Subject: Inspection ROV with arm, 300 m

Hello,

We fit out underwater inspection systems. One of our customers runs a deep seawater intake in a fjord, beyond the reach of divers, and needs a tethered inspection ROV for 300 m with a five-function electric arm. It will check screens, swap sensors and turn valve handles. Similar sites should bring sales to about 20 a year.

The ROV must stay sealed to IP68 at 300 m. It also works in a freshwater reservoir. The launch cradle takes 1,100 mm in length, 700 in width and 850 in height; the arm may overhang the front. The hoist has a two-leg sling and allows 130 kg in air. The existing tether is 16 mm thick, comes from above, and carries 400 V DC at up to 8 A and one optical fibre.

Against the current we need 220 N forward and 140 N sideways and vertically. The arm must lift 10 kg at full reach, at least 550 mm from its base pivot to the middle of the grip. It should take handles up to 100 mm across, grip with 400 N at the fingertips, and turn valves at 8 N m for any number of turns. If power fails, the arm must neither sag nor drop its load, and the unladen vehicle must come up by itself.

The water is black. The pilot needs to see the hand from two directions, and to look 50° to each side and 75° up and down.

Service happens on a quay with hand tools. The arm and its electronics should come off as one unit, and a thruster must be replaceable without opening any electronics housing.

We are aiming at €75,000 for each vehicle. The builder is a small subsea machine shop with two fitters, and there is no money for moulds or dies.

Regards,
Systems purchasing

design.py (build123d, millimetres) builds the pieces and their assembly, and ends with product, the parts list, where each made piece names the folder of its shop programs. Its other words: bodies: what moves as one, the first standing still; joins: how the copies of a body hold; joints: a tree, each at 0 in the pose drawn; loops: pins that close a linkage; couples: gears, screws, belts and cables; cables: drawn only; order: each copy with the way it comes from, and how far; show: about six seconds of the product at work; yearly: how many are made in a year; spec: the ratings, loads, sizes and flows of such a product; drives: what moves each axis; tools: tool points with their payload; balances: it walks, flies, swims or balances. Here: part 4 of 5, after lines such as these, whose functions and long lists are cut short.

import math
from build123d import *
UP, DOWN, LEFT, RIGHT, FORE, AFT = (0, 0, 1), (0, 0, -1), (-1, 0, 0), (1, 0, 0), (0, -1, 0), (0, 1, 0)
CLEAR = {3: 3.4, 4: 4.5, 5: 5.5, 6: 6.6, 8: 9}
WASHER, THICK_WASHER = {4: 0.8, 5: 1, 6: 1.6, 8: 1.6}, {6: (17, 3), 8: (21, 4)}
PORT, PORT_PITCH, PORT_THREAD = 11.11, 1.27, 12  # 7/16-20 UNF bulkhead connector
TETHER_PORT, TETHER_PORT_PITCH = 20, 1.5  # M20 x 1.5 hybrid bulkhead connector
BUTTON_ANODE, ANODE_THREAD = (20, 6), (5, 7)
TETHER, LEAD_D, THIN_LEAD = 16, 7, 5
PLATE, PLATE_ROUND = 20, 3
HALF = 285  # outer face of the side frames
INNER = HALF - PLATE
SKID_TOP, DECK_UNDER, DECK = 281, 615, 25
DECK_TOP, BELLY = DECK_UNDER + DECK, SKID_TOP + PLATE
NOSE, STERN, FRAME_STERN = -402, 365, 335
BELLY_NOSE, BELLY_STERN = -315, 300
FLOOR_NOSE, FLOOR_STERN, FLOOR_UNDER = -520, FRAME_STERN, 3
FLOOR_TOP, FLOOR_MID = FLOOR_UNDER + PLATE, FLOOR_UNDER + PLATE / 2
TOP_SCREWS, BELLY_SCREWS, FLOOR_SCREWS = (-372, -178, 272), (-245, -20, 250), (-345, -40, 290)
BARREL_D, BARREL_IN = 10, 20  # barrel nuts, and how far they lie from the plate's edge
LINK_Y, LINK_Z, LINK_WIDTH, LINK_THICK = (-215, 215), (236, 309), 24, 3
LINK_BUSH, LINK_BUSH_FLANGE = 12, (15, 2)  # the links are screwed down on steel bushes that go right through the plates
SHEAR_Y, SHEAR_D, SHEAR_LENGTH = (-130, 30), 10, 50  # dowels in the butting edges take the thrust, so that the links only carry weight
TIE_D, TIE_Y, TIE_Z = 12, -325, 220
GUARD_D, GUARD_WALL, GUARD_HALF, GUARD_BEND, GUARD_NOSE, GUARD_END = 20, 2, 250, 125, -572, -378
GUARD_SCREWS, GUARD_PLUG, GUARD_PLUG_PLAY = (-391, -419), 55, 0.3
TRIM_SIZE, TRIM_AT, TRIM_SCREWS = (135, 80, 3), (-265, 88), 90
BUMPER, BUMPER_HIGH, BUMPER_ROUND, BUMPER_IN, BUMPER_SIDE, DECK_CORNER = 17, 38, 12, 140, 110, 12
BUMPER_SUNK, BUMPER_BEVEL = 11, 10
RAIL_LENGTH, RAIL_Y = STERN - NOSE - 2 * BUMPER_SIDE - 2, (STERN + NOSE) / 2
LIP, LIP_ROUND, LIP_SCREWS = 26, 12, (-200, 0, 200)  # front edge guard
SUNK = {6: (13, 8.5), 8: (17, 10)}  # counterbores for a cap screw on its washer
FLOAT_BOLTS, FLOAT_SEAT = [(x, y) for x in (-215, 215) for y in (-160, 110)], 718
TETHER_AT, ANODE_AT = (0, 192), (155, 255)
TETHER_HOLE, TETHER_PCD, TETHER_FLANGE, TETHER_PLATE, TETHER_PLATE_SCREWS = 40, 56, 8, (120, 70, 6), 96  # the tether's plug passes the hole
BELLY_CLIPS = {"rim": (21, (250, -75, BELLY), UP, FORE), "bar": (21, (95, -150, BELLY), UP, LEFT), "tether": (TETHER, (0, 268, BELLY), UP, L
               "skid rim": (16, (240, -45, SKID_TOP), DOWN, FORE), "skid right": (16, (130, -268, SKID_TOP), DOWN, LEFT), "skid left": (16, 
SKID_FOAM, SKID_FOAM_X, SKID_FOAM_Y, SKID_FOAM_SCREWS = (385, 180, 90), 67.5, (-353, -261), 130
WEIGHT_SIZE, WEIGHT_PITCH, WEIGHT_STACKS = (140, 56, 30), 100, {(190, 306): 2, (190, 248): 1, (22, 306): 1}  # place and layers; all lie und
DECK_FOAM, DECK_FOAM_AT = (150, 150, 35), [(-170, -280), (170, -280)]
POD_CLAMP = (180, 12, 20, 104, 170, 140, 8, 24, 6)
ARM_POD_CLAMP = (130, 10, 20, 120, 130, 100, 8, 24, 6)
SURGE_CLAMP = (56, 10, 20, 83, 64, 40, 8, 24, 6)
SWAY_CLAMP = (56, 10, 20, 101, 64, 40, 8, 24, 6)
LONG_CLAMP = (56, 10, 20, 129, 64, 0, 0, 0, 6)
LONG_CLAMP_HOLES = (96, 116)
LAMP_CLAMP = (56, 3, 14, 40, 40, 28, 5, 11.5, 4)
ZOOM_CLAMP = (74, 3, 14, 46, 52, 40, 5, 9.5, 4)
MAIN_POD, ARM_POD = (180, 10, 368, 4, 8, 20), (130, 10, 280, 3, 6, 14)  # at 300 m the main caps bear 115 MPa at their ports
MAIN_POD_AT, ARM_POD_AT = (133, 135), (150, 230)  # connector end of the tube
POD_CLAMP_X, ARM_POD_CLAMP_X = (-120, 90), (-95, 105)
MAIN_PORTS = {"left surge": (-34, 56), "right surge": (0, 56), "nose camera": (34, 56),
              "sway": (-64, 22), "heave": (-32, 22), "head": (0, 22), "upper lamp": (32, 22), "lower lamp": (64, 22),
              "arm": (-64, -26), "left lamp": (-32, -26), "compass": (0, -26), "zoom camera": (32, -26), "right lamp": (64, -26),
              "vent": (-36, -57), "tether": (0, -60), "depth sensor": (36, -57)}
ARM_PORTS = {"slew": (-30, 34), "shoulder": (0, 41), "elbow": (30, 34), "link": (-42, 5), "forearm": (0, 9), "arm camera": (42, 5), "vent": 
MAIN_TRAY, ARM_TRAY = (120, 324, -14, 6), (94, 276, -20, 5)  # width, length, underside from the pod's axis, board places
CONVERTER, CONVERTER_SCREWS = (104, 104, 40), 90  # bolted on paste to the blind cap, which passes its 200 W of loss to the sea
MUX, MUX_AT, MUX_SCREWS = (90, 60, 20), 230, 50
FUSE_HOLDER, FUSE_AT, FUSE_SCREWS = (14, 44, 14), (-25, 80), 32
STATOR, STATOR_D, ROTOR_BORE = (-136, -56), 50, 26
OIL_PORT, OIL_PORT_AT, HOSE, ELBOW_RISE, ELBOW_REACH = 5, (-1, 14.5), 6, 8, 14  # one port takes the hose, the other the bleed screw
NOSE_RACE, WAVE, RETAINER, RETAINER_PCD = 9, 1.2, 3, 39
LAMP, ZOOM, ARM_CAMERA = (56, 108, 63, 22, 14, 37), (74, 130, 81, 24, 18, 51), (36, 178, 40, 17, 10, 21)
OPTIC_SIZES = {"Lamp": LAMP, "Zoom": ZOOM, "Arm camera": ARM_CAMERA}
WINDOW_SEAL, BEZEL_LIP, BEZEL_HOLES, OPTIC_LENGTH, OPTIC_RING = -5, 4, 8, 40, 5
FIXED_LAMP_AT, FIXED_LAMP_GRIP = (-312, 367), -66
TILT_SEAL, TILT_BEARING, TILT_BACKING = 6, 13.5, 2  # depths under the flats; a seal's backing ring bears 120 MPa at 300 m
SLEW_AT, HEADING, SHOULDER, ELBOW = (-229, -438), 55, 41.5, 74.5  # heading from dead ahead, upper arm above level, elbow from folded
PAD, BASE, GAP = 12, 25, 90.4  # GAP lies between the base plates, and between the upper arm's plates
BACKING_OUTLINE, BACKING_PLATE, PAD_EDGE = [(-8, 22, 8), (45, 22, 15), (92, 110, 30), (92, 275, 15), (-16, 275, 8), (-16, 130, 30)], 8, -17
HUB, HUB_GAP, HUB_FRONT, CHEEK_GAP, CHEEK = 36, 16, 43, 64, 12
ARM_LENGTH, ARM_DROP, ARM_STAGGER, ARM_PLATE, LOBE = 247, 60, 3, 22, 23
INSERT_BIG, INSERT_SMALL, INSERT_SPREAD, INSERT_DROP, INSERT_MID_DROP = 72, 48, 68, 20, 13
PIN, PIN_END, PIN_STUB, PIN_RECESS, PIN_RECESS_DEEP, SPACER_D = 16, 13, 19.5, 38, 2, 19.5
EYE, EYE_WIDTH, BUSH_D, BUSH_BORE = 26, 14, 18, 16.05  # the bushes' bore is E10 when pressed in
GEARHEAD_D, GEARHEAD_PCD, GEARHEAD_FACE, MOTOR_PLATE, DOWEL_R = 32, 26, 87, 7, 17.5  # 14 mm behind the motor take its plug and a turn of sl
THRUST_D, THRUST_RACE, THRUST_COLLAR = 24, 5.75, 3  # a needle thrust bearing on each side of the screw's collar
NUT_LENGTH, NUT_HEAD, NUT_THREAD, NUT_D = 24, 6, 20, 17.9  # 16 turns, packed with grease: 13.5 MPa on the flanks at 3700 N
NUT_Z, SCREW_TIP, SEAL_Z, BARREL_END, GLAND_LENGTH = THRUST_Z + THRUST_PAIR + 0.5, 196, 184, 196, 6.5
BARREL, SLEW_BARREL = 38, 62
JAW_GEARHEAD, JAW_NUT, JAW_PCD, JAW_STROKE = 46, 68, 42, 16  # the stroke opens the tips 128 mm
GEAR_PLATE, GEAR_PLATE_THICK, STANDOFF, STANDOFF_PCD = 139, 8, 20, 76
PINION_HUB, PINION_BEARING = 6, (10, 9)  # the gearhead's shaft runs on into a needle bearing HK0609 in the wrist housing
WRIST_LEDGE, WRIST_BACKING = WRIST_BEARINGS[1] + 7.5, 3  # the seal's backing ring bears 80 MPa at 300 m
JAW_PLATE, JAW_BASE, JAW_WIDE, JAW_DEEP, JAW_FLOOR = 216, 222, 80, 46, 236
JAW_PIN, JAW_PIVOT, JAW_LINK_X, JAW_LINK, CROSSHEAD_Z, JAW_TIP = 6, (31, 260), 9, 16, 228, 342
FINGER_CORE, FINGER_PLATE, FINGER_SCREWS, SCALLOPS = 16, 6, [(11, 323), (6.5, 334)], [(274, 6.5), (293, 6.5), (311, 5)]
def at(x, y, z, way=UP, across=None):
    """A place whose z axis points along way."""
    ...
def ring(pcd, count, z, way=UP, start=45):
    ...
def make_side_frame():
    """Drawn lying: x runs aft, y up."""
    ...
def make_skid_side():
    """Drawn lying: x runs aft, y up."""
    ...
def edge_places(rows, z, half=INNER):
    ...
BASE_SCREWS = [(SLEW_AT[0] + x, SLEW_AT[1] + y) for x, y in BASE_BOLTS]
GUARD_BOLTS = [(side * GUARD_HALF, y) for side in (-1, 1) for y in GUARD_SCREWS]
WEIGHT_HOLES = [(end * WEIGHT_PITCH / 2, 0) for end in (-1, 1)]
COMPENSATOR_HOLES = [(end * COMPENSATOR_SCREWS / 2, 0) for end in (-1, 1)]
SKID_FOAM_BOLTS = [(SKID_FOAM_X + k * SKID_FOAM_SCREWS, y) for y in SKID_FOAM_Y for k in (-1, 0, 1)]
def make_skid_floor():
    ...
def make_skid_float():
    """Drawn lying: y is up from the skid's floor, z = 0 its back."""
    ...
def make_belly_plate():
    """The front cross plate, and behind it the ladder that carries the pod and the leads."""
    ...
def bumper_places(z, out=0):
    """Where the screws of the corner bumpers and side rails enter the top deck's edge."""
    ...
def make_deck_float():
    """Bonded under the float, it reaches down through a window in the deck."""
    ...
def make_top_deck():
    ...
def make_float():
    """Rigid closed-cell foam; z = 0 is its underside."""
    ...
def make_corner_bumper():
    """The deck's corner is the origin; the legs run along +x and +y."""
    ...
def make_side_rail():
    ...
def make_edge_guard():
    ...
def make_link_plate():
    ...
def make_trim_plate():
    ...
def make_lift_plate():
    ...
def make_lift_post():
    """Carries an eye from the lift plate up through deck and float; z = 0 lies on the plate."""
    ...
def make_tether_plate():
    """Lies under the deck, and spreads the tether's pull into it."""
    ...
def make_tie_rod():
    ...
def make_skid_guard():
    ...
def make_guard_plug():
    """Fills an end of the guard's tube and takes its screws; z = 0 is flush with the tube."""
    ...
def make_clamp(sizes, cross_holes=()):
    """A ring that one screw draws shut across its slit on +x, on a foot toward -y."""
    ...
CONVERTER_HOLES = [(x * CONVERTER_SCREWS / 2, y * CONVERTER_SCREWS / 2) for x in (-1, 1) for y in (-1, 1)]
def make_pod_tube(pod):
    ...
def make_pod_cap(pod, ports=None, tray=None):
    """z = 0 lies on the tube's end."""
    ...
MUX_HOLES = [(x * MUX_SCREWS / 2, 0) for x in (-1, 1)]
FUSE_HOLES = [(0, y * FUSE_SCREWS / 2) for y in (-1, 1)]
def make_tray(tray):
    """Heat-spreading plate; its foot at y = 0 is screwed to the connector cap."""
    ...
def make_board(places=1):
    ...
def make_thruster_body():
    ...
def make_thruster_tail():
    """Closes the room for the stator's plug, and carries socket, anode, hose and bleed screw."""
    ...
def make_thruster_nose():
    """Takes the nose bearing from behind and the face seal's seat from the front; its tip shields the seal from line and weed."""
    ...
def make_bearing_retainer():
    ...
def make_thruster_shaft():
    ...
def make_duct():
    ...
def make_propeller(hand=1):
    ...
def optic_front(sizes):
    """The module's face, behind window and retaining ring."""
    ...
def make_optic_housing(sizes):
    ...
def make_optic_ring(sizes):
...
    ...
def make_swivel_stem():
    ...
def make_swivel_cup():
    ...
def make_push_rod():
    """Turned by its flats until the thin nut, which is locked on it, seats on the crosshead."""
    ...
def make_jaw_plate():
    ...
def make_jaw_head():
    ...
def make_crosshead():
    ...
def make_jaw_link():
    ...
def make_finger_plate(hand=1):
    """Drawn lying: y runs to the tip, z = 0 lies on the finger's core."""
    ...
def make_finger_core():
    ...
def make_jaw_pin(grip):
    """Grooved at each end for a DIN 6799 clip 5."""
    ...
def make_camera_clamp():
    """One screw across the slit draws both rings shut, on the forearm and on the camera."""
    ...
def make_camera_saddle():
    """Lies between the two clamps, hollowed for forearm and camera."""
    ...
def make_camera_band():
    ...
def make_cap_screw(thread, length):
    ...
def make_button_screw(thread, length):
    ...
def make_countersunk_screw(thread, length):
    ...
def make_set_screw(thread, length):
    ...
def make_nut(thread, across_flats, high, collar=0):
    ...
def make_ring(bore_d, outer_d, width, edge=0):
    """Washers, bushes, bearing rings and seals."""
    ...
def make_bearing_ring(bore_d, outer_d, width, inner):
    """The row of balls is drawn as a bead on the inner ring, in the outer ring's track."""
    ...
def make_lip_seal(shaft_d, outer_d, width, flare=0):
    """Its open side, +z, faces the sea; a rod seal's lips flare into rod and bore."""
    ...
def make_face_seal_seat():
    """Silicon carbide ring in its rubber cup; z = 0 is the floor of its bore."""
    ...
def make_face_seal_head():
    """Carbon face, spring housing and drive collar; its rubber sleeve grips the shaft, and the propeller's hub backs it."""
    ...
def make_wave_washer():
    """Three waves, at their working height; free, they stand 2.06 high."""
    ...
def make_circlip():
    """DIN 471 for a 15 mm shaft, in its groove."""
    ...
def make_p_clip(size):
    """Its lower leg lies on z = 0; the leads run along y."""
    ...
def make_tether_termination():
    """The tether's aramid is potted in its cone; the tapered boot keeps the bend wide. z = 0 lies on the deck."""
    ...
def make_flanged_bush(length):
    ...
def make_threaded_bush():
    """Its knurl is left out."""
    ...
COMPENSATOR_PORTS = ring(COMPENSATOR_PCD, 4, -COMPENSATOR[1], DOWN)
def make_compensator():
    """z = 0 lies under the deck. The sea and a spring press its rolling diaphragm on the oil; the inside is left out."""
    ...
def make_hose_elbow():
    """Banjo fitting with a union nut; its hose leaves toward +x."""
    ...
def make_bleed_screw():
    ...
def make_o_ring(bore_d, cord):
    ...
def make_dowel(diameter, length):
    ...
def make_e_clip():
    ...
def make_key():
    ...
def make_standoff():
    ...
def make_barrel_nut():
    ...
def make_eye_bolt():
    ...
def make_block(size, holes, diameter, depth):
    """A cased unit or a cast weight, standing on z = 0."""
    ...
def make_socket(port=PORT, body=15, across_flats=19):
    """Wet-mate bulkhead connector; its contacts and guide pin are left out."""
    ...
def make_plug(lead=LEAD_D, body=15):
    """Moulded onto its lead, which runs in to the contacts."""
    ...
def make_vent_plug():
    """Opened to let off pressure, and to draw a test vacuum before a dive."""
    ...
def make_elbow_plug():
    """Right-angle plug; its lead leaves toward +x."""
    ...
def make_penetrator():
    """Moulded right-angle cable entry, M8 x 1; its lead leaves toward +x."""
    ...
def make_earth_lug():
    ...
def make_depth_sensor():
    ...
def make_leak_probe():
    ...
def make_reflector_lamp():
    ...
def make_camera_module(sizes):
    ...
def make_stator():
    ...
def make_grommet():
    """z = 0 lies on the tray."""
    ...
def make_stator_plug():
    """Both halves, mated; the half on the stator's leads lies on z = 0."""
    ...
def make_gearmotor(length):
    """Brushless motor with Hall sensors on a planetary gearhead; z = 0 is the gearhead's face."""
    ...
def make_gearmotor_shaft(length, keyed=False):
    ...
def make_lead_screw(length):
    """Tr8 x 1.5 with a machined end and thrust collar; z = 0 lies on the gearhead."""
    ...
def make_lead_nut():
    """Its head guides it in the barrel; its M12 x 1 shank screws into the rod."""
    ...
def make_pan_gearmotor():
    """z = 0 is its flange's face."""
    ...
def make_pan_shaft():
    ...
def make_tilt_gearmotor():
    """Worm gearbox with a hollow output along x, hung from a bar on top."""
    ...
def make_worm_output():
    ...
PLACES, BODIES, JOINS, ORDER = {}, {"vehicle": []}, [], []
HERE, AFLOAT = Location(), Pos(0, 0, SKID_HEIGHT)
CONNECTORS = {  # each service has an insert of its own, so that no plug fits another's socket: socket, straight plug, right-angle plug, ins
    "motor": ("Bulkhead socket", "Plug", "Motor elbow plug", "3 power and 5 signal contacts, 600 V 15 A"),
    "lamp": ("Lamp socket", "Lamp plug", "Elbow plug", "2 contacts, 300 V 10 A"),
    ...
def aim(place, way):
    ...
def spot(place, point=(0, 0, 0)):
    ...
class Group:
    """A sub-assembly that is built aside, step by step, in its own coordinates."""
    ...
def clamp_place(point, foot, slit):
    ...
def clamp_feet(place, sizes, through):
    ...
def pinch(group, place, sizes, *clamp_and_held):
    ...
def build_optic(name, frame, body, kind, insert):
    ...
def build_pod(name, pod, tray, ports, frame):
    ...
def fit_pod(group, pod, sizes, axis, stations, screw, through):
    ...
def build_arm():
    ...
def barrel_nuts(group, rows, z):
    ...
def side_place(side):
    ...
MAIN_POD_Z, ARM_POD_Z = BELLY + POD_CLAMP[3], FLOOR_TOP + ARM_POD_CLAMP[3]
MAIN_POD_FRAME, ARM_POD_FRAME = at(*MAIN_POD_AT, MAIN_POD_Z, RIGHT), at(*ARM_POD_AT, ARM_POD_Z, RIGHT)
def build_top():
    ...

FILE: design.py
def build_vehicle():
    vehicle = Group("upper vehicle")
    vehicle.put("Belly plate", Pos(0, 0, SKID_TOP))
    barrel_nuts(vehicle, BELLY_SCREWS, BELLY)
    vehicle.put("Anode", Pos(*ANODE_AT, BELLY))
    vehicle.each("Button screw M6x30", [at(*ANODE_AT, BELLY + 12)])
    pod = build_pod("Main pod", MAIN_POD, MAIN_TRAY, MAIN_PORTS, MAIN_POD_FRAME)
    fit_pod(vehicle, pod, POD_CLAMP, (MAIN_POD_AT[1], MAIN_POD_Z), POD_CLAMP_X, "Button screw M8x40", PLATE)
    for user, port in pod.ports.items():
        vehicle.plug("pod " + user, port)
    vehicle.clips(BELLY_CLIPS.values())
    for side, name in ((-1, "left lamp"), (1, "right lamp")):
        wall, x = Group(name + " side"), side * (INNER - LAMP_CLAMP[3])
        wall.link_bushes(side, LINK_Z[1], wall.put("Side frame", side_place(side)))
        wall.each("Barrel nut", [at(side * HALF, y, DECK_UNDER - BARREL_IN, (side, 0, 0), UP) for y in TOP_SCREWS])
        place = clamp_place((x, FIXED_LAMP_AT[0] - FIXED_LAMP_GRIP, FIXED_LAMP_AT[1]), (side, 0, 0), UP)
        clamp = wall.put("Lamp clamp", place, (-side, 0, 0))
        wall.washered("Button screw M5x30", clamp_feet(place, LAMP_CLAMP, PLATE))
        lamp = build_optic(name, at(x, *FIXED_LAMP_AT, FORE), "vehicle", "Lamp", "Reflector lamp")
        wall.take(lamp, FORE, 160)
        pinch(wall, place, LAMP_CLAMP, clamp, lamp.housing)
        wall.plug(name, lamp.port, 90 + 50 * side)
        vehicle.take(wall, (side, 0, 0), 120)
    vehicle.washered("Button screw M6x50", edge_places(BELLY_SCREWS, SKID_TOP + PLATE / 2, HALF))
    vehicle.take(build_top(), UP, 330)
    vehicle.washered("Cap screw M6x45", [at(side * (INNER + PLATE / 2), y, DECK_TOP - SUNK[6][1]) for side in (-1, 1) for y in TOP_SCREWS])
    middle = DECK_UNDER + DECK / 2
    for side in (-1, 1):
        for y, aft in ((NOSE, 1), (STERN, -1)):
            vehicle.put("Corner bumper", at(side * HALF, y, middle, (0, 0, -side * aft), (-side, 0, 0)), (side, -aft, 0), 30)
        vehicle.put("Side rail", at(side * HALF, RAIL_Y, middle, AFT, (side, 0, 0)), (side, 0, 0), 30)
    vehicle.washered("Cap screw M6x25", bumper_places(middle, BUMPER - BUMPER_SUNK))
    vehicle.put("Edge guard", Pos(0, BELLY_NOSE, SKID_TOP + PLATE / 2), FORE)
    vehicle.washered("Cap screw M6x30", [at(x, BELLY_NOSE - LIP + 14, SKID_TOP + PLATE / 2, FORE) for x in LIP_SCREWS])
    foam = Group("float")
    block = foam.put("Float", Pos(0, 0, DECK_TOP))
    for x, y in DECK_FOAM_AT:
        foam.put("Deck float", Pos(x, y, DECK_TOP - DECK_FOAM[2]), DOWN, glue=block)
    vehicle.take(foam, UP, 120)
    vehicle.each("Large washer M8", [at(x, y, FLOAT_SEAT) for x, y in FLOAT_BOLTS], 50)
    vehicle.each("Cap screw M8x100", [at(x, y, FLOAT_SEAT + 2) for x, y in FLOAT_BOLTS])
    vehicle.put("Tether termination", Pos(*TETHER_AT, DECK_TOP), travel=120)
    vehicle.each("Cap screw M6x40", [Pos(TETHER_AT) * p for p in ring(TETHER_PCD, 4, DECK_TOP + TETHER_FLANGE)])
    return vehicle


def build_robot():
    robot = Group("robot")
    robot.put("Skid floor", Pos(0, 0, FLOOR_UNDER))
    barrel_nuts(robot, FLOOR_SCREWS, FLOOR_TOP)
    robot.put("Skid guard", Pos(0, 0, FLOOR_UNDER - GUARD_D / 2), DOWN)
    robot.each("Guard plug", [at(side * GUARD_HALF, GUARD_END, FLOOR_UNDER - (GUARD_D - GUARD_PLUG_PLAY) / 2, AFT, UP) for side in (-1, 1)], GUARD_PLUG + 5)
    robot.each("Countersunk screw M6x35", [at(x, y, FLOOR_TOP) for x, y in GUARD_BOLTS])
    for name, row in zip(("front", "rear"), SKID_FOAM_Y):
        foam = Group(name + " skid float")
        foam.put("Skid float", at(SKID_FOAM_X, row + SKID_FOAM[2] / 2, FLOOR_TOP, FORE))
        foam.each("Barrel nut", [at(x, y + PLATE / 2, FLOOR_TOP + BARREL_IN, AFT, UP) for x, y in SKID_FOAM_BOLTS if y == row], 60)
        robot.take(foam, UP, 40)
    robot.washered("Cap screw M6x45", [at(x, y, FLOOR_UNDER + SUNK[6][1], DOWN) for x, y in SKID_FOAM_BOLTS])
    for (x, y), layers in WEIGHT_STACKS.items():
        for layer in range(layers):
            robot.put("Trim weight", at(x, y, FLOOR_TOP + layer * WEIGHT_SIZE[2]), travel=30)
        high = layers * WEIGHT_SIZE[2]
        robot.washered(f"Cap screw M6x{high + PLATE}", [at(x + shift, y, FLOOR_TOP + high) for shift, _ in WEIGHT_HOLES])
    robot.put("Base pad", Pos(*SLEW_AT, FLOOR_TOP))
    robot.each("Base sleeve", [at(x, y, FLOOR_UNDER) for x, y in BASE_SCREWS], 40)
    robot.take(build_arm(), UP, 200)
    robot.put("Backing plate", Pos(*SLEW_AT, FLOOR_UNDER - BACKING_PLATE), DOWN)
    robot.each("Countersunk screw M8x55", [at(x, y, FLOOR_UNDER - BACKING_PLATE, DOWN) for x, y in BASE_SCREWS])
    pod = build_pod("Arm pod", ARM_POD, ARM_TRAY, ARM_PORTS, ARM_POD_FRAME)
    fit_pod(robot, pod, ARM_POD_CLAMP, (ARM_POD_AT[1], ARM_POD_Z), ARM_POD_CLAMP_X, "Cap screw M8x30", PLATE - SUNK[8][1])
    for user, port in pod.ports.items():
        robot.plug("pod " + user, port)
    for side, name in ((-1, "left"), (1, "right")):
        wall = Group(name + " skid side")
        plate = wall.put("Skid side", side_place(side))
        wall.link_bushes(side, LINK_Z[0], plate)
        for y in SHEAR_Y:
            wall.put("Dowel 10x50", at(side * (INNER + PLATE / 2), y, SKID_TOP - SHEAR_LENGTH / 2), travel=30, press=plate)
        robot.take(wall, (side, 0, 0), 60)
        robot.put("Trim plate", at(side * HALF, *TRIM_AT, (side, 0, 0)))
    robot.washered("Button screw M6x50", edge_places(FLOOR_SCREWS, FLOOR_MID, HALF))
    robot.each("Button screw M6x20", edge_places([TRIM_AT[0] + end * TRIM_SCREWS / 2 for end in (-1, 1)], TRIM_AT[1], HALF + TRIM_SIZE[2]))
    robot.put("Tie rod", at(0, TIE_Y, TIE_Z, RIGHT), UP, 100)
    robot.washered("Button screw M6x30", edge_places([TIE_Y], TIE_Z, HALF))
    robot.take(build_vehicle(), UP, 100)
    robot.each("Link plate", [at(side * HALF, y, sum(LINK_Z) / 2, (side, 0, 0), UP) for side in (-1, 1) for y in LINK_Y])
    robot.each("Button screw M8x20", [p for z in LINK_Z for p in edge_places(LINK_Y, z, HALF + LINK_THICK)])
    ORDER.extend(robot.steps)


build_robot()


def copies(name, piece):
    return [place * piece for place in PLACES[name]]


if __name__ == "__main__":
    assembly = Compound(children=[
        *copies("Skid floor", make_skid_floor()),  # Skid floor
        *copies("Barrel nut", make_barrel_nut()),  # Barrel nut
        *copies("Skid guard", make_skid_guard()),  # Skid guard
        *copies("Guard plug", make_guard_plug()),  # Guard plug
        *copies("Skid float", make_skid_float()),  # Skid float
        *copies("Trim weight", make_block(WEIGHT_SIZE, WEIGHT_HOLES, CLEAR[6], WEIGHT_SIZE[2])),  # Trim weight
        *copies("Base pad", make_base_pad()),  # Base pad
        *copies("Base sleeve", make_base_sleeve()),  # Base sleeve
        *copies("Backing plate", make_backing_plate()),  # Backing plate
        *copies("Slew hub", make_slew_hub()),  # Slew hub
        *copies("Flanged bush 16x18x17", make_flanged_bush(17)),  # Flanged bush 16x18x17
        *copies("Slew barrel", make_barrel(SLEW_BARREL)),  # Slew barrel
        *copies("Rod seal 14x22x5", make_lip_seal(14, 22, 5, 0.5)),  # Rod seal 14x22x5
        *copies("Gland bush", make_gland_bush()),  # Gland bush
        *copies("Actuator rod", make_actuator_rod()),  # Actuator rod
        *copies("Eye bush", make_ring(BUSH_BORE, BUSH_D, EYE_WIDTH, 0.2)),  # Eye bush
        *copies("Lead nut", make_lead_nut()),  # Lead nut
        *copies("Lead screw", make_lead_screw(SCREW_TIP - GEARHEAD_FACE)),  # Lead screw
        *copies("Needle thrust bearing", make_ring(10.05, THRUST_D, THRUST_RACE, 0.2)),  # Needle thrust bearing
        *copies("Motor plate", make_motor_plate()),  # Motor plate
        *copies("Actuator gearmotor", make_gearmotor(60)),  # Actuator gearmotor
        *copies("Actuator gearmotor shaft", make_gearmotor_shaft(14)),  # Actuator gearmotor shaft
        *copies("Motor can", make_motor_can()),  # Motor can
        *copies("Cable entry", make_penetrator()),  # Cable entry
        *copies("Shoulder cheek mirrored", make_shoulder_cheek(-1)),  # Shoulder cheek mirrored
        *copies("Flanged bush 16x18x12", make_flanged_bush(CHEEK)),  # Flanged bush 16x18x12
        *copies("Short pin", make_pin(CHEEK_GAP, CHEEK - 0.5, False)),  # Short pin
        *copies("Short spacer", make_spacer(CHEEK_GAP)),  # Short spacer
        *copies("Actuator barrel", make_barrel(BARREL)),  # Actuator barrel
        *copies("Shoulder cheek", make_shoulder_cheek()),  # Shoulder cheek
        *copies("Base plate", make_base_plate()),  # Base plate
        *copies("Base foam insert", make_foam_insert(INSERT_SMALL, BASE)),  # Base foam insert
        *copies("Long pin", make_pin(GAP, PIN_STUB, True)),  # Long pin
        *copies("Elbow pin", make_pin(GAP, PIN_STUB, True, True)),  # Elbow pin
        *copies("Button anode", make_ring(CLEAR[5], *BUTTON_ANODE, 0.8)),  # Button anode
        *copies("Long spacer", make_spacer(GAP)),  # Long spacer
        *copies("Base web", make_base_web()),  # Base web
        *copies("Slew pin", make_slew_pin()),  # Slew pin
        *copies("Arm plate", make_arm_plate()),  # Arm plate
        *copies("Large foam insert", make_foam_insert(INSERT_BIG, ARM_PLATE)),  # Large foam insert
        *copies("Small foam insert", make_foam_insert(INSERT_SMALL, ARM_PLATE)),  # Small foam insert
        *copies("Wrist housing", make_wrist_housing()),  # Wrist housing
        *copies("Seal backing ring", make_seal_backing_ring(28, 40, WRIST_BACKING)),  # Seal backing ring
        *copies("Pinion bearing", make_ring(6, *PINION_BEARING, 0.3)),  # Pinion bearing
        *copies("Shaft seal 28x40x7", make_lip_seal(28, 40, 7)),  # Shaft seal 28x40x7
        *copies("Jaw head", make_jaw_head()),  # Jaw head
        *copies("Crosshead", make_crosshead()),  # Crosshead
        *copies("Jaw link", make_jaw_link()),  # Jaw link
        *copies("Finger core", make_finger_core()),  # Finger core
        *copies("Finger plate", make_finger_plate()),  # Finger plate
        *copies("Finger plate mirrored", make_finger_plate(-1)),  # Finger plate mirrored
        *copies("Link pin", make_jaw_pin(FINGER_CORE + 2 * FINGER_PLATE)),  # Link pin
        *copies("Clip 5", make_e_clip()),  # Clip 5
        *copies("Finger pin", make_jaw_pin(JAW_DEEP)),  # Finger pin
        *copies("Wrist spindle", make_spindle()),  # Wrist spindle
        *copies("Rod seal 6x12x4", make_lip_seal(6, 12, 4, 0.5)),  # Rod seal 6x12x4
        *copies("Jaw plate", make_jaw_plate()),  # Jaw plate
        *copies("Key 4x4x10", make_key()),  # Key 4x4x10
        *copies("Wrist gear", make_wrist_gear()),  # Wrist gear
        *copies("Slotted nut M20", make_ring(20, 27, 6, 0.4)),  # Slotted nut M20
        *copies("Standoff M4x20", make_standoff()),  # Standoff M4x20
        *copies("Gear plate", make_gear_plate()),  # Gear plate
        *copies("Wrist gearmotor", make_gearmotor(80)),  # Wrist gearmotor
        *copies("Wrist gearmotor shaft", make_gearmotor_shaft(37, True)),  # Wrist gearmotor shaft
        *copies("Wrist pinion", make_wrist_pinion()),  # Wrist pinion
        *copies("Jaw barrel", make_jaw_barrel()),  # Jaw barrel
        *copies("Push rod", make_push_rod()),  # Push rod
        *copies("Nut M6", make_nut(6, 10, 5.2)),  # Nut M6
        *copies("Thin nut M6", make_nut(6, 10, 3)),  # Thin nut M6
        *copies("Thrust washer", make_ring(6.2, 12, 1.5, 0.2)),  # Thrust washer
        *copies("Swivel cup", make_swivel_cup()),  # Swivel cup
        *copies("Swivel stem", make_swivel_stem()),  # Swivel stem
        *copies("Jaw screw", make_lead_screw(JAW_SCREW_TIP - JAW_GEARHEAD)),  # Jaw screw
        *copies("Jaw motor plate", make_motor_plate(50, True)),  # Jaw motor plate
        *copies("Forearm tube", make_forearm_tube()),  # Forearm tube

        *copies("Camera clamp", make_camera_clamp()),  # Camera clamp
        *copies("Camera saddle", make_camera_saddle()),  # Camera saddle
        *copies("Arm camera housing", make_optic_housing(ARM_CAMERA)),  # Arm camera housing
        *copies("Bulkhead socket", make_socket()),  # Bulkhead socket
        *copies("Lamp socket", make_socket()),  # Lamp socket
        *copies("Camera socket", make_socket()),  # Camera socket
        *copies("Zoom socket", make_socket()),  # Zoom socket
        *copies("Head socket", make_socket()),  # Head socket
        *copies("Link socket", make_socket()),  # Link socket
        *copies("Forearm socket", make_socket()),  # Forearm socket
        *copies("Tether socket", make_socket(TETHER_PORT, 24, 27)),  # Tether socket
        *copies("Vent plug", make_vent_plug()),  # Vent plug
        *copies("Arm camera module", make_camera_module(ARM_CAMERA)),  # Arm camera module
        *copies("Arm camera retaining ring", make_optic_ring(ARM_CAMERA)),  # Arm camera retaining ring
        *copies("Arm camera window", make_window(ARM_CAMERA)),  # Arm camera window
        *copies("Arm camera bezel", make_bezel(ARM_CAMERA)),  # Arm camera bezel
        *copies("Camera band", make_camera_band()),  # Camera band
        *copies("Camera plug", make_plug(THIN_LEAD)),  # Camera plug
        *copies("Forearm cap", make_forearm_cap()),  # Forearm cap
        *copies("Elbow cheek", make_elbow_cheek()),  # Elbow cheek
        *copies("Elbow cheek mirrored", make_elbow_cheek(-1)),  # Elbow cheek mirrored
        *copies("Forearm plug", make_elbow_plug()),  # Forearm plug
        *copies("Arm pod connector cap", make_pod_cap(ARM_POD, ARM_PORTS, ARM_TRAY)),  # Arm pod connector cap
        *copies("Arm pod tray", make_tray(ARM_TRAY)),  # Arm pod tray
        *copies("Driver board", make_board()),  # Driver board
        *copies("Arm driver board", make_board()),  # Arm driver board
        *copies("Arm pod tube", make_pod_tube(ARM_POD)),  # Arm pod tube
        *copies("Arm pod blind cap", make_pod_cap(ARM_POD)),  # Arm pod blind cap
        *copies("Arm pod clamp", make_clamp(ARM_POD_CLAMP)),  # Arm pod clamp
        *copies("Plug", make_plug()),  # Plug
        *copies("Lamp plug", make_plug()),  # Lamp plug
        *copies("Video plug", make_plug()),  # Video plug
        *copies("Zoom plug", make_plug()),  # Zoom plug
        *copies("Head plug", make_plug()),  # Head plug
        *copies("Link plug", make_plug()),  # Link plug
        *copies("Forearm pod plug", make_plug()),  # Forearm pod plug
        *copies("Skid side", make_skid_side()),  # Skid side
        *copies("Threaded bush", make_threaded_bush()),  # Threaded bush
        *copies("Trim plate", make_trim_plate()),  # Trim plate
        *copies("Tie rod", make_tie_rod()),  # Tie rod
        *copies("Belly plate", make_belly_plate()),  # Belly plate
        *copies("Anode", make_ring(CLEAR[6], 40, 12, 1)),  # Anode
        *copies("Main pod connector cap", make_pod_cap(MAIN_POD, MAIN_PORTS, MAIN_TRAY)),  # Main pod connector cap
        *copies("Depth sensor", make_depth_sensor()),  # Depth sensor
        *copies("Leak probe", make_leak_probe()),  # Leak probe
        *copies("Earth lock washer", make_ring(4.3, 8, 0.5)),  # Earth lock washer
        *copies("Serrated washer", make_ring(4.3, 7, 0.5)),  # Serrated washer
        *copies("Earth lug", make_earth_lug()),  # Earth lug
        *copies("Main pod tray", make_tray(MAIN_TRAY)),  # Main pod tray
        *copies("Power converter", make_block(CONVERTER, CONVERTER_HOLES, CLEAR[4], CONVERTER[2])),  # Power converter
        *copies("Fibre multiplexer", make_block(MUX, MUX_HOLES, 4, 8)),  # Fibre multiplexer
        *copies("Fuse holder", make_block(FUSE_HOLDER, FUSE_HOLES, 4, 8)),  # Fuse holder
        *copies("Camera fuse holder", make_block(FUSE_HOLDER, FUSE_HOLES, 4, 8)),  # Camera fuse holder
        *copies("Control board", make_board(2)),  # Control board
        *copies("Main pod tube", make_pod_tube(MAIN_POD)),  # Main pod tube
        *copies("Main pod blind cap", make_pod_cap(MAIN_POD)),  # Main pod blind cap
        *copies("Main pod clamp", make_clamp(POD_CLAMP)),  # Main pod clamp
        *copies("Tether plug", make_plug(TETHER, 24)),  # Tether plug
        *copies("Thruster body", make_thruster_body()),  # Thruster body
        *copies("Thruster stator", make_stator()),  # Thruster stator
        *copies("Grommet", make_grommet()),  # Grommet
        *copies("Stator plug", make_stator_plug()),  # Stator plug
        *copies("Thruster tail", make_thruster_tail()),  # Thruster tail
        *copies("Hose elbow", make_hose_elbow()),  # Hose elbow
        *copies("Bleed screw", make_bleed_screw()),  # Bleed screw
        *copies("Compensator", make_compensator()),  # Compensator
        *copies("Thruster shaft", make_thruster_shaft()),  # Thruster shaft
        *copies("Thruster rotor", make_ring(ROTOR_BORE, 33.8, STATOR[1] - STATOR[0], 0.3)),  # Thruster rotor
        *copies("Thruster nose", make_thruster_nose()),  # Thruster nose
        *copies("Bearing retainer", make_bearing_retainer()),  # Bearing retainer
        *copies("Circlip 15", make_circlip()),  # Circlip 15
        *copies("Wave washer", make_wave_washer()),  # Wave washer
        *copies("Face seal seat", make_face_seal_seat()),  # Face seal seat
        *copies("Face seal head", make_face_seal_head()),  # Face seal head
        *copies("Duct", make_duct()),  # Duct
        *copies("Propeller", make_propeller()),  # Propeller
        *copies("Long clamp", make_clamp(LONG_CLAMP, LONG_CLAMP_HOLES)),  # Long clamp
        *copies("Side frame", make_side_frame()),  # Side frame
        *copies("Lamp clamp", make_clamp(LAMP_CLAMP)),  # Lamp clamp
        *copies("Lamp housing", make_optic_housing(LAMP)),  # Lamp housing
        *copies("Reflector lamp", make_reflector_lamp()),  # Reflector lamp
        *copies("Lamp retaining ring", make_optic_ring(LAMP)),  # Lamp retaining ring
        *copies("Lamp window", make_window(LAMP)),  # Lamp window
        *copies("Lamp bezel", make_bezel(LAMP)),  # Lamp bezel
        *copies("Elbow plug", make_elbow_plug()),  # Elbow plug
        *copies("Motor elbow plug", make_elbow_plug()),  # Motor elbow plug
        *copies("Zoom elbow plug", make_elbow_plug()),  # Zoom elbow plug
        *copies("Head elbow plug", make_elbow_plug()),  # Head elbow plug
        *copies("Top deck", make_top_deck()),  # Top deck
        *copies("Lift plate", make_lift_plate()),  # Lift plate
        *copies("Lift post", make_lift_post()),  # Lift post
        *copies("Eye bolt", make_eye_bolt()),  # Eye bolt
        *copies("Thin nut M12", make_nut(12, 18, 6)),  # Thin nut M12
        *copies("Compass cup", make_compass_cup()),  # Compass cup
        *copies("Compass module", make_dowel(30, 50)),  # Compass module
        *copies("Compass cover", make_compass_cover()),  # Compass cover
        *copies("Tether plate", make_tether_plate()),  # Tether plate
        *copies("Tether termination", make_tether_termination()),  # Tether termination
        *copies("Sway clamp", make_clamp(SWAY_CLAMP)),  # Sway clamp
        *copies("Surge clamp", make_clamp(SURGE_CLAMP)),  # Surge clamp
        *copies("Propeller left-hand", make_propeller(-1)),  # Propeller left-hand
        *copies("Pan housing", make_pan_housing()),  # Pan housing
        *copies("Shaft seal 22x35x7", make_lip_seal(22, 35, 7)),  # Shaft seal 22x35x7
        *copies("Head neck", make_head_neck()),  # Head neck
        *copies("Pan spacer", make_pan_spacer()),  # Pan spacer
        *copies("Pan gearmotor", make_pan_gearmotor()),  # Pan gearmotor
        *copies("Pan gearmotor shaft", make_pan_shaft()),  # Pan gearmotor shaft
        *copies("Tilt housing", make_tilt_housing()),  # Tilt housing
        *copies("Tilt gearmotor", make_tilt_gearmotor()),  # Tilt gearmotor
        *copies("Tilt gearmotor output", make_worm_output()),  # Tilt gearmotor output
        *copies("Tilt shaft", make_tilt_shaft()),  # Tilt shaft
        *copies("Tilt backing ring", make_seal_backing_ring(12, 24, TILT_BACKING)),  # Tilt backing ring
        *copies("Shaft seal 12x24x6", make_lip_seal(12, 24, 6)),  # Shaft seal 12x24x6
        *copies("Tilt washer", make_ring(12.2, 28, 1)),  # Tilt washer
        *copies("Tilt hub", make_tilt_hub()),  # Tilt hub
        *copies("Lamp carrier", make_lamp_carrier()),  # Lamp carrier
        *copies("Zoom carrier", make_zoom_carrier()),  # Zoom carrier
        *copies("Zoom clamp", make_clamp(ZOOM_CLAMP)),  # Zoom clamp
        *copies("Zoom housing", make_optic_housing(ZOOM)),  # Zoom housing
        *copies("Zoom camera module", make_camera_module(ZOOM)),  # Zoom camera module
        *copies("Zoom retaining ring", make_optic_ring(ZOOM)),  # Zoom retaining ring
        *copies("Zoom window", make_window(ZOOM)),  # Zoom window
        *copies("Zoom bezel", make_bezel(ZOOM)),  # Zoom bezel
        *copies("Low-light camera module", make_camera_module(LAMP)),  # Low-light camera module
        *copies("Camera strap", make_camera_strap()),  # Camera strap
        *copies("Corner bumper", make_corner_bumper()),  # Corner bumper
        *copies("Side rail", make_side_rail()),  # Side rail
        *copies("Edge guard", make_edge_guard()),  # Edge guard
        *copies("Float", make_float()),  # Float
        *copies("Deck float", make_deck_float()),  # Deck float
        *copies("Link plate", make_link_plate()),  # Link plate
        *copies("Bearing 6002 inner ring", make_bearing_ring(15, 32, NOSE_RACE, True)),  # Bearing 6002 inner ring
        *copies("Bearing 6002 outer ring", make_bearing_ring(15, 32, NOSE_RACE, False)),  # Bearing 6002 outer ring
        *copies("Bearing 6801 inner ring", make_bearing_ring(12, 21, 5, True)),  # Bearing 6801 inner ring
        *copies("Bearing 6801 outer ring", make_bearing_ring(12, 21, 5, False)),  # Bearing 6801 outer ring
        *copies("Bearing 6900 inner ring", make_bearing_ring(10, 22, 6, True)),  # Bearing 6900 inner ring
        *copies("Bearing 6900 outer ring", make_bearing_ring(10, 22, 6, False)),  # Bearing 6900 outer ring
        *copies("Bearing 71804 inner ring", make_bearing_ring(20, 32, 7, True)),  # Bearing 71804 inner ring
        *copies("Bearing 71804 outer ring", make_bearing_ring(20, 32, 7, False)),  # Bearing 71804 outer ring
        *copies("Bearing 71805 inner ring", make_bearing_ring(25, 37, 7, True)),  # Bearing 71805 inner ring
        *copies("Bearing 71805 outer ring", make_bearing_ring(25, 37, 7, False)),  # Bearing 71805 outer ring
        *copies("Button screw M3x10", make_button_screw(3, 10)),  # Button screw M3x10
        *copies("Button screw M3x8", make_button_screw(3, 8)),  # Button screw M3x8
        *copies("Button screw M4x8", make_button_screw(4, 8)),  # Button screw M4x8
        *copies("Button screw M5x12", make_button_screw(5, 12)),  # Button screw M5x12
        *copies("Button screw M5x30", make_button_screw(5, 30)),  # Button screw M5x30
        *copies("Button screw M6x16", make_button_screw(6, 16)),  # Button screw M6x16
        *copies("Button screw M6x20", make_button_screw(6, 20)),  # Button screw M6x20
        *copies("Button screw M6x30", make_button_screw(6, 30)),  # Button screw M6x30
        *copies("Button screw M6x50", make_button_screw(6, 50)),  # Button screw M6x50
        *copies("Button screw M8x16", make_button_screw(8, 16)),  # Button screw M8x16
        *copies("Button screw M8x20", make_button_screw(8, 20)),  # Button screw M8x20
        *copies("Button screw M8x40", make_button_screw(8, 40)),  # Button screw M8x40
        *copies("Button screw M8x45", make_button_screw(8, 45)),  # Button screw M8x45
        *copies("Cap screw M3x12", make_cap_screw(3, 12)),  # Cap screw M3x12
        *copies("Cap screw M3x20", make_cap_screw(3, 20)),  # Cap screw M3x20
        *copies("Cap screw M3x8", make_cap_screw(3, 8)),  # Cap screw M3x8
        *copies("Cap screw M4x14", make_cap_screw(4, 14)),  # Cap screw M4x14
        *copies("Cap screw M4x16", make_cap_screw(4, 16)),  # Cap screw M4x16
        *copies("Cap screw M4x20", make_cap_screw(4, 20)),  # Cap screw M4x20
        *copies("Cap screw M4x25", make_cap_screw(4, 25)),  # Cap screw M4x25
        *copies("Cap screw M4x30", make_cap_screw(4, 30)),  # Cap screw M4x30
        *copies("Cap screw M4x50", make_cap_screw(4, 50)),  # Cap screw M4x50
        *copies("Cap screw M4x8", make_cap_screw(4, 8)),  # Cap screw M4x8
        *copies("Cap screw M5x14", make_cap_screw(5, 14)),  # Cap screw M5x14
        *copies("Cap screw M6x25", make_cap_screw(6, 25)),  # Cap screw M6x25
        *copies("Cap screw M6x30", make_cap_screw(6, 30)),  # Cap screw M6x30
        *copies("Cap screw M6x40", make_cap_screw(6, 40)),  # Cap screw M6x40
        *copies("Cap screw M6x45", make_cap_screw(6, 45)),  # Cap screw M6x45
        *copies("Cap screw M6x50", make_cap_screw(6, 50)),  # Cap screw M6x50
        *copies("Cap screw M6x80", make_cap_screw(6, 80)),  # Cap screw M6x80
        *copies("Cap screw M8x100", make_cap_screw(8, 100)),  # Cap screw M8x100
        *copies("Cap screw M8x30", make_cap_screw(8, 30)),  # Cap screw M8x30
        *copies("Cap screw M8x35", make_cap_screw(8, 35)),  # Cap screw M8x35
        *copies("Cap screw M8x40", make_cap_screw(8, 40)),  # Cap screw M8x40
        *copies("Countersunk screw M3x12", make_countersunk_screw(3, 12)),  # Countersunk screw M3x12
        *copies("Countersunk screw M4x12", make_countersunk_screw(4, 12)),  # Countersunk screw M4x12
        *copies("Countersunk screw M5x20", make_countersunk_screw(5, 20)),  # Countersunk screw M5x20
        *copies("Countersunk screw M6x25", make_countersunk_screw(6, 25)),  # Countersunk screw M6x25
        *copies("Countersunk screw M6x35", make_countersunk_screw(6, 35)),  # Countersunk screw M6x35
        *copies("Countersunk screw M8x55", make_countersunk_screw(8, 55)),  # Countersunk screw M8x55
        *copies("Dowel 10x50", make_dowel(SHEAR_D, SHEAR_LENGTH)),  # Dowel 10x50
        *copies("Dowel 16x60", make_dowel(PIN, 60)),  # Dowel 16x60
        *copies("Dowel 3x10", make_dowel(3, 10)),  # Dowel 3x10
        *copies("Dowel 3x22", make_dowel(3, 22)),  # Dowel 3x22
        *copies("Dowel 4x8", make_dowel(4, 8)),  # Dowel 4x8
        *copies("Dowel 6x14", make_dowel(6, 14)),  # Dowel 6x14
        *copies("Large washer M8", make_ring(8.4, 24, 2)),  # Large washer M8
        *copies("Lock nut M8", make_nut(8, 13, 6.8, 2.4)),  # Lock nut M8
        *copies("O-ring 110x3", make_o_ring(110, 3)),  # O-ring 110x3
        *copies("O-ring 160x3", make_o_ring(160, 3)),  # O-ring 160x3
        *copies("O-ring 24x2", make_o_ring(24, 2)),  # O-ring 24x2
        *copies("O-ring 38x2", make_o_ring(38, 2)),  # O-ring 38x2
        *copies("O-ring 44x2", make_o_ring(44, 2)),  # O-ring 44x2
        *copies("O-ring 47x2", make_o_ring(47, 2)),  # O-ring 47x2
        *copies("O-ring 54x2", make_o_ring(54, 2)),  # O-ring 54x2
        *copies("O-ring 60x2", make_o_ring(60, 2)),  # O-ring 60x2
        *copies("O-ring 62x2", make_o_ring(62, 2)),  # O-ring 62x2
        *copies("O-ring 88x2", make_o_ring(88, 2)),  # O-ring 88x2
        *copies("Set screw M4x5", make_set_screw(4, 5)),  # Set screw M4x5
        *copies("Set screw M5x10", make_set_screw(5, 10)),  # Set screw M5x10
        *copies("Thick washer M6", make_ring(6.4, *THICK_WASHER[6])),  # Thick washer M6
        *copies("Thick washer M8", make_ring(8.4, *THICK_WASHER[8])),  # Thick washer M8
        *copies("P-clip 7", make_p_clip(7)),  # P-clip 7
        *copies("P-clip 10", make_p_clip(10)),  # P-clip 10
        *copies("P-clip 16", make_p_clip(16)),  # P-clip 16
        *copies("P-clip 21", make_p_clip(21)),  # P-clip 21
        *copies("Washer M4", make_ring(4.3, 9, WASHER[4])),  # Washer M4
        *copies("Washer M5", make_ring(5.3, 10, WASHER[5])),  # Washer M5
        *copies("Washer M6", make_ring(6.4, 12, WASHER[6])),  # Washer M6
        *copies("Washer M8", make_ring(8.4, 16, WASHER[8])),  # Washer M8
    ])


def made(material, finish, *names, **more):
    return {name: {"folder": name.lower().replace(" ", "_").replace("-", "_"), "material": material, "finish": finish, **more} for name in names}


def bought(name, material, finish, grams, *threads):
    return {"bought": name, "material": material, "finish": finish, "grams": grams, **({"threads": list(threads)} if threads else {})}


def thread(male, d, pitch, start, end):
    return {"male": male, "d": d, "pitch": pitch, "from": start if isinstance(start, tuple) else (0, 0, start), "to": end if isinstance(end, tuple) else (0, 0, end)}


def standard(name):
    """The standard's name of a part, from the piece's name."""
    kind, _, size = name.rpartition(" ")
    if name.startswith("Bearing 6"):
        return "BEARING " + name.split()[1]
    codes = {"Cap screw": "ISO4762", "Button screw": "ISO7380", "Countersunk screw": "ISO10642", "Set screw": "ISO4026", "Lock nut": "ISO7040",
             "Nut": "ISO4032", "Thin nut": "ISO4035", "Washer": "ISO7089", "Dowel": "ISO2338", "Clip": "DIN6799", "O-ring": "ORING"}
    return kind in codes and f"{codes[kind]} {size}"


ALUMINIUM, STAINLESS, ACETAL = "aluminium 6061-T6", "stainless steel 316", "acetal (POM)"
PIN_STEEL = "stainless steel 17-4PH"
BLACK, NATURAL = "#1c1c20 hard anodised", "#ddd9bd plastic"
PORT_SCREW = thread(True, PORT, PORT_PITCH, 0, -PORT_THREAD)
GEARHEAD_THREADS = [thread(False, 3, 0.5, spot(p), spot(p, (0, 0, -6))) for p in ring(GEARHEAD_PCD, 4, 0)]
ACTUATOR_MOTOR = "brushless motor with planetary gearhead, 32 mm, 24 V 2 A, 51:1, 2.3 N m at 130 rpm, Hall sensors, rear leads with an 8-way plug"
WRIST_MOTOR = "brushless motor with planetary gearhead, 32 mm, 24 V 3.5 A, 66:1, 3.6 N m at 165 rpm, Hall sensors, hardened shaft 6 x 37"
PAN_UNIT, TILT_UNIT = "DC motor with flanged planetary gearhead, 32 mm, 24 V 0.3 A, 3 N m at 5 rpm, potentiometer", "DC motor with hollow-shaft worm gearhead, 24 V 0.3 A, 3 N m at 4 rpm, potentiometer"
THRUSTER_MOTOR, SCREW_SET = "frameless brushless motor 50 x 80, bore 26, wound to run in oil, 48 V 10 A, 1.8 N m at 2200 rpm, Hall sensors", "lead screw Tr8x1.5 with screw-in bronze nut 24 long, machined end with thrust collar"
FACE_SEAL_UNIT = "mechanical face seal EN 12756 KU, 12 mm, silicon carbide on carbon, nbr, either way of turning, 10 bar at 3000 rpm, holds 1 bar from inside"
BUSH_GRADE, BUSH_PLASTIC = "bore E10, under-water grade that takes up less than 0.1 % of water", "carbon-filled PPS with solid lubricant"
ANGULAR_BEARINGS = {"71804": ("angular contact ball bearing 71804 AC, 20 x 32 x 7", 18), "71805": ("angular contact ball bearing 71805 AC, 25 x 37 x 7", 21)}

PIECES = {
    **made("PP", NATURAL, "Side frame", "Skid side", "Skid floor", "Belly plate", "Top deck", "Base pad", "Main pod clamp", "Arm pod clamp"),
    **made("foam", "#f6d715 paint", "Float"),  # under a laminated skin, simplified. The three floats are closed-cell subsea PVC of 250 kg/m3, which works at 300 m and crushes at 500
    **made("foam", "#1c1c20 plastic", "Skid float"),
    **made("foam", NATURAL, "Deck float"),
    **made("foam", "#75675c plastic", "Large foam insert", "Small foam insert", "Base foam insert"),
    **made("HDPE", "#25252a plastic", "Corner bumper", "Side rail", "Edge guard"),
    **made(ACETAL, "black plastic", "Surge clamp", "Sway clamp", "Long clamp", "Gland bush", "Camera strap", "Camera clamp", "Camera saddle", "Compass cover", "Long spacer", "Short spacer"),
    **made("PA12", "#55585e plastic", "Duct"),
    **made("PA12", "black plastic", "Propeller", "Propeller left-hand"),
    **made("acrylic", "clear", "Lamp window", "Zoom window", "Arm camera window"),
    **made(STAINLESS, "stainless steel", "Link plate", "Trim plate", "Lift plate", "Lift post", "Tether plate", "Tie rod", "Skid guard", "Guard plug", "Thruster shaft",
           "Camera band", "Head neck", "Pan housing", "Tilt housing", "Tilt shaft", "Tilt hub", "Actuator rod", "Wrist spindle", "Seal backing ring",
           "Tilt backing ring", "Bearing retainer", "Swivel stem", "Crosshead", "Base sleeve"),
    **made(PIN_STEEL, "stainless steel", "Link pin"),  # hardened to condition H1025, yield 1000 MPa
    **made(PIN_STEEL, "stainless steel", "Push rod", "Finger pin", "Long pin", "Elbow pin", "Short pin"),  # bar bought aged to ASTM A564 H1150, the condition for sea water: yield 725 MPa
    **made(ALUMINIUM, "aluminium", "Thruster body", "Thruster nose", "Thruster tail", "Lamp housing", "Zoom housing", "Lamp bezel", "Zoom bezel", "Arm camera bezel",
           "Lamp clamp", "Zoom clamp", "Lamp carrier", "Zoom carrier", "Pan spacer", "Main pod tray", "Arm pod tray",
           "Lamp retaining ring", "Zoom retaining ring", "Arm camera retaining ring", "Motor plate", "Jaw motor plate", "Gear plate", "Jaw barrel"),
    **made(ALUMINIUM, "#9a9ca3 hard anodised", "Main pod tube", "Main pod blind cap", "Main pod connector cap", "Compass cup"),
    **made(ALUMINIUM, BLACK, "Arm pod tube", "Arm pod blind cap", "Arm pod connector cap", "Base plate", "Base web", "Slew hub", "Shoulder cheek", "Shoulder cheek mirrored", "Elbow cheek",
           "Elbow cheek mirrored", "Arm plate", "Motor can", "Actuator barrel", "Slew barrel", "Forearm cap", "Forearm tube", "Wrist housing", "Jaw plate", "Jaw head", "Finger plate",
           "Finger plate mirrored", "Finger core", "Arm camera housing", "Backing plate"),
    **made(STAINLESS, "blackened steel", "Slew pin"),
    **made("phosphor bronze", "bronze", "Swivel cup", "Jaw link"),
    **made("alloy steel 42CrMo4", "steel", "Wrist gear", "Wrist pinion"),
    **made("FR4", "green", "Driver board", "Arm driver board", "Control board"),
    **{name: {"bought": standard(name), "finish": {"O-ring": "black rubber", "Bearing": "steel"}.get(name.split()[0], "stainless steel")} for name in PLACES if standard(name)},  # fasteners are A4-70
    "Barrel nut": bought("cross dowel barrel nut M6, 10 x 20, slotted, stainless A4", STAINLESS, "stainless steel", 10.5, thread(False, 6, 1, (-5, 0, -10), (5, 0, -10))),
    "Threaded bush": bought("flanged press-in threaded bush M8, 12 x 20, knurled, stainless A4", STAINLESS, "stainless steel", 12, thread(False, 8, 1.25, -PLATE, LINK_BUSH_FLANGE[1])),
    "Eye bolt": bought("eye bolt DIN580 M12, 340 kg, stainless A4", STAINLESS, "stainless steel", 163, thread(True, 12, 1.75, -20.5, 0)),
    "Thick washer M6": bought("heavy washer DIN7349 M6, 17 x 3, stainless A4", STAINLESS, "stainless steel", 4.6),
    "Thick washer M8": bought("heavy washer DIN7349 M8, 21 x 4, stainless A4", STAINLESS, "stainless steel", 9.2),
    "Earth lug": bought("earth ring terminal lug M4, crimped, tinned copper", "copper", "tin", 1.2),
    "Earth lock washer": bought("toothed lock washer DIN6798 A4.3, stainless", STAINLESS, "stainless steel", 0.2),
    "Serrated washer": bought("serrated safety washer for cap screws, 4.3 x 7 x 0.5, stainless", STAINLESS, "stainless steel", 0.1),
    "Large washer M8": bought("large washer ISO7093 M8, 24 x 2, stainless A4", STAINLESS, "stainless steel", 6.3),
    "Slotted nut M20": bought("slotted bearing lock nut M20x1, 27 x 6", "steel", "steel", 12, thread(False, 20, 1, 0, 6)),
    "Needle thrust bearing": bought("needle thrust bearing AXK1024 with washers AS1024 and LS1024, 10 x 24 x 5.75, C 9.2 kN, C0 25.5 kN", "bearing steel 100Cr6", "steel", 14),
    "Pinion bearing": bought("drawn cup needle bearing HK0609, 6 x 10 x 9", "bearing steel 100Cr6", "steel", 2.5),
    "Wave washer": {**bought("wave spring washer for bearing 608, 21.6 x 17.8 x 0.3, 30 N", "spring steel", "steel", 0.28), "flexible": True},
    "Circlip 15": {**bought("circlip DIN471 15 x 1", "spring steel", "steel", 0.7), "flexible": True},
    "Face seal seat": bought(FACE_SEAL_UNIT, "silicon carbide in a rubber cup", "dark grey plastic", 5),
    "Face seal head": bought(FACE_SEAL_UNIT, "stainless steel, carbon, rubber", "stainless steel", 28),
    **{name: {**bought(f"nylon P-clip {name.split()[-1]} mm, 10 wide, M4, black", "pa6", "black plastic", round(0.35 + 0.05 * int(name.split()[-1]), 1)), "flexible": True} for name in PLACES if name.startswith("P-clip")},
    "Key 4x4x10": bought("parallel key DIN6885 A 4 x 4 x 10, steel C45", "steel C45", "steel", 1.1),
    "Standoff M4x20": bought("hexagon standoff M4 x 20, male-female, steel", "steel", "zinc steel", 6, thread(True, 4, 0.7, 0, -8), thread(False, 4, 0.7, STANDOFF, STANDOFF - 10)),
    "Tilt washer": bought("plastic thrust washer 12 x 28 x 1", ACETAL, "black plastic", 0.7),
    "Eye bush": bought(f"plain sleeve bush 16 x 18 x 14, plastic, {BUSH_GRADE}", BUSH_PLASTIC, "dark grey plastic", 1.1),
    **{name: bought(f"flanged plain bush {name.split()[-1].replace('x', ' x ')}, plastic, {BUSH_GRADE}", BUSH_PLASTIC, "dark grey plastic", 1.3) for name in PLACES if name.startswith("Flanged bush")},
    **{name: bought(f"rotary shaft seal {name.split()[-1].replace('x', ' x ')}, high-pressure type with back-up ring, 100 bar up to 0.2 m/s, nbr", "rubber", "black rubber", 6) for name in PLACES if name.startswith("Shaft seal")},
    **{name: bought(f"hydraulic rod seal {name.split()[-1].replace('x', ' x ')}, u-cup, 100 bar, nbr", "rubber", "black rubber", 1) for name in PLACES if name.startswith("Rod seal")},
    **{f"Bearing {size} {part} ring": bought(name, "bearing steel 100Cr6", "steel", round(share * grams)) for size, (name, grams) in ANGULAR_BEARINGS.items() for part, share in (("inner", 0.35), ("outer", 0.65))},
    "Thrust washer": bought("PTFE-lined bronze thrust washer 6.2 x 12 x 1.5, 140 MPa", "phosphor bronze", "bronze", 1.1),
    "Lead screw": bought(SCREW_SET, "steel", "steel", 52),
    "Jaw screw": bought(SCREW_SET, "steel", "steel", 33),
    "Lead nut": bought(SCREW_SET, "phosphor bronze", "bronze", 20, thread(True, 12, 1, NUT_LENGTH, NUT_HEAD)),
    "Actuator gearmotor": bought(ACTUATOR_MOTOR, "steel", "steel", 250, *GEARHEAD_THREADS),
    "Actuator gearmotor shaft": bought(ACTUATOR_MOTOR, "steel", "steel", 4),
    "Wrist gearmotor": bought(WRIST_MOTOR, "steel", "steel", 360, *GEARHEAD_THREADS),
    "Wrist gearmotor shaft": bought(WRIST_MOTOR, "steel", "steel", 10),
    "Pan gearmotor": bought(PAN_UNIT, "steel", "steel", 210),
    "Pan gearmotor shaft": bought(PAN_UNIT, "steel", "steel", 5),
    "Tilt gearmotor": bought(TILT_UNIT, "zinc alloy", "zinc alloy", 150),
    "Tilt gearmotor output": bought(TILT_UNIT, "steel", "steel", 35, thread(False, 4, 0.7, (10.5, 0, 12), (6, 0, 12))),
    "Thruster stator": bought(THRUSTER_MOTOR, "laminated silicon steel, copper", "copper", 590),
    "Grommet": bought("push-in sleeve grommet 4 x 6 x 7", "rubber", "black rubber", 0.2),
    "Stator plug": bought("keyed in-line connector pair, 3 power contacts 15 A and 5 signal contacts, oil-proof", "pa6", "black plastic", 4),
    "Compensator": bought("spring-loaded rolling-diaphragm oil compensator 0.1 l, 0.3 to 0.7 bar over ambient, with relief valve and four M5 ports, filled", ACETAL, "black plastic", 330,
                          *[thread(False, 6, 1, (x, y, 0), (x, y, -14)) for x, y in COMPENSATOR_HOLES], *[thread(False, OIL_PORT, 0.8, spot(p), spot(p, (0, 0, -8))) for p in COMPENSATOR_PORTS]),
    "Hose elbow": bought("swivel banjo fitting M5 with O-rings and union nut for 6 x 4 hose, stainless", STAINLESS, "stainless steel", 9, thread(True, OIL_PORT, 0.8, 0, -5)),
    "Bleed screw": bought("screw plug M5 with face O-ring, stainless", STAINLESS, "stainless steel", 2.2, thread(True, OIL_PORT, 0.8, 0, -5)),
    "Thruster rotor": bought(THRUSTER_MOTOR, "steel ring with neodymium magnets", "nickel", 220),
    **{socket: bought(f"wet-mate bulkhead connector 7/16-20 UNF with face O-ring, keyed, {insert}, screen on the shell, 300 bar",
                      *((STAINLESS, "stainless steel", 30) if kind == "head" else ("aluminium", "#9a9ca3 hard anodised", 14)), PORT_SCREW) for kind, (socket, *_, insert) in CONNECTORS.items() if kind != "tether"},
    **{name: bought(f"{shape}wet-mate cable plug with locking sleeve, keyed, {insert}", "rubber CR", "black rubber" if name == "Forearm plug" else "#8a1c22 plastic", grams)
       for kind, (_, *plugs, insert) in CONNECTORS.items() for name, shape, grams in zip(plugs, ("", "right-angle "), (22, 38)) if name and kind != "tether"},
    "Camera plug": bought(f"wet-mate cable plug with stainless locking sleeve, keyed, {CONNECTORS['camera'][3]}", "rubber CR", "stainless steel", 25),
    "Tether socket": bought(f"hybrid dry-mate bulkhead connector M20x1.5 with face O-ring, keyed, {CONNECTORS['tether'][3]}, 100 bar", STAINLESS, "stainless steel", 85,
                            thread(True, TETHER_PORT, TETHER_PORT_PITCH, 0, -PORT_THREAD)),
    "Tether plug": bought(f"power supply plug of the tether, moulded, hybrid dry-mate, keyed, {CONNECTORS['tether'][3]}", "rubber CR", "black rubber", 40),
    "Tether termination": bought("potted strength termination and cord grip for a 16 mm tether, flanged, with bend restrictor, 10 kN", "stainless steel 316, polyurethane boot", "stainless steel", 390),
    "Vent plug": bought("vent and vacuum test plug 7/16-20 UNF with face O-ring, 100 bar", "aluminium", "#9a9ca3 hard anodised", 12, PORT_SCREW),
    "Cable entry": bought("moulded right-angle cable penetrator M8x1 with face O-ring, 300 m, screen on the shell", "aluminium", "black rubber", 4, thread(True, 8, 1, 0, -4)),
    "Depth sensor": bought("pressure sensor 40 bar, 7/16-20 UNF with face O-ring, 5 V, ratiometric 0.5 to 4.5 V", STAINLESS, "stainless steel", 35, PORT_SCREW),
    "Leak probe": bought("self-adhesive leak probe 5 V, two electrodes, with lead and JST PH plug", "epoxy", "black plastic", 1),
    "Reflector lamp": bought("LED reflector lamp 24 V 20 W", "aluminium", "chrome", 55),
    "Zoom camera module": bought("colour zoom camera module 24 V 4 W, zoom and focus by RS485", "aluminium", "#3a3d4a plastic", 170),
    "Low-light camera module": bought("low-light monochrome camera module 24 V 2 W", "aluminium", "#20232e plastic", 60),
    "Arm camera module": bought("miniature colour camera module 24 V 1 W", "aluminium", "#20232e plastic", 20),
    "Compass module": bought("potted compass, tilt and rate gyro module 24 V 1 W, RS485", "epoxy", "black plastic", 60),
    "Power converter": bought("DC/DC converter 400 V to 48 V 42 A and 24 V 20 A, isolated, fused, cooled by its baseplate, with plug-in leads", "aluminium", "aluminium", 1100),
    **{name: bought(f"blade fuse holder 32 V with a {amps} A fuse", "pa6", "black plastic", 14, *[thread(False, 4, 0.7, (x, y, 0), (x, y, 8)) for x, y in FUSE_HOLES])
       for name, amps in (("Fuse holder", 15), ("Camera fuse holder", 1))},
    "Fibre multiplexer": bought("fibre-optic multiplexer, 3 video and 3 RS485 channels, 24 V 5 W", "aluminium", "blue paint", 130, *[thread(False, 4, 0.7, (x, y, 0), (x, y, 8)) for x, y in MUX_HOLES]),
    "Trim weight": bought("lead trim weight 140 x 56 x 30", "lead", "dark grey paint", 2630),
    "Anode": bought("zinc disc anode 40 x 12 with cast-in bonding wire", "zinc", "zinc", 100),
    "Button anode": bought("zinc button anode 20 x 6", "zinc", "zinc", 12),
}
for name, threads in {
    **{f"{kind} housing": [thread(True, s[0] - 2, 1, 0, BEZEL_LIP + 5 - s[3]), thread(False, s[5] + 1, 1, -s[4], optic_front(s) - 1)] for kind, s in OPTIC_SIZES.items()},
    **{f"{kind} bezel": [thread(False, s[0] - 2, 1, BEZEL_LIP + 6 - s[3], -2)] for kind, s in OPTIC_SIZES.items()},
    **{f"{kind} retaining ring": [thread(True, s[5] + 1, 1, 0, OPTIC_RING)] for kind, s in OPTIC_SIZES.items()},
    **{name: [thread(False, 24, 1, BARREL_END, BARREL_END - GLAND_LENGTH + 2)] for name in ("Actuator barrel", "Slew barrel")},
    "Gland bush": [thread(True, 24, 1, BARREL_END - GLAND_LENGTH, BARREL_END)],
    "Gear plate": [thread(False, 24, 1, 0, GEAR_PLATE_THICK)], "Jaw barrel": [thread(True, 24, 1, GEAR_PLATE + GEAR_PLATE_THICK, GEAR_PLATE + 1.5)],
    "Swivel stem": [thread(True, 14, 1, STEM_END, STEM_END - 5.5)], "Swivel cup": [thread(False, 14, 1, STEM_END - 7, STEM_END + 1.5)],
    "Push rod": [thread(True, 6, 1, ROD_END, ROD_NUT)], "Crosshead": [thread(False, 6, 1, CROSSHEAD_Z, JAW_PIVOT[1] - JAW_LINK - 6)],
}.items():
    PIECES[name]["threads"] = threads


def joint(name, kind, on, moves, place, axis=UP, limits=None, **more):
    return {"name": name, "type": kind, "on": on, "moves": moves, "at": spot(AFLOAT * place), "axis": aim(place, axis), **({"range": [round(v, 2) for v in limits]} if limits else {}), **more}


OUT_OF_SKID = {"slew": -75}  # the arm swings clear of the skid's floor before it is lowered or folded
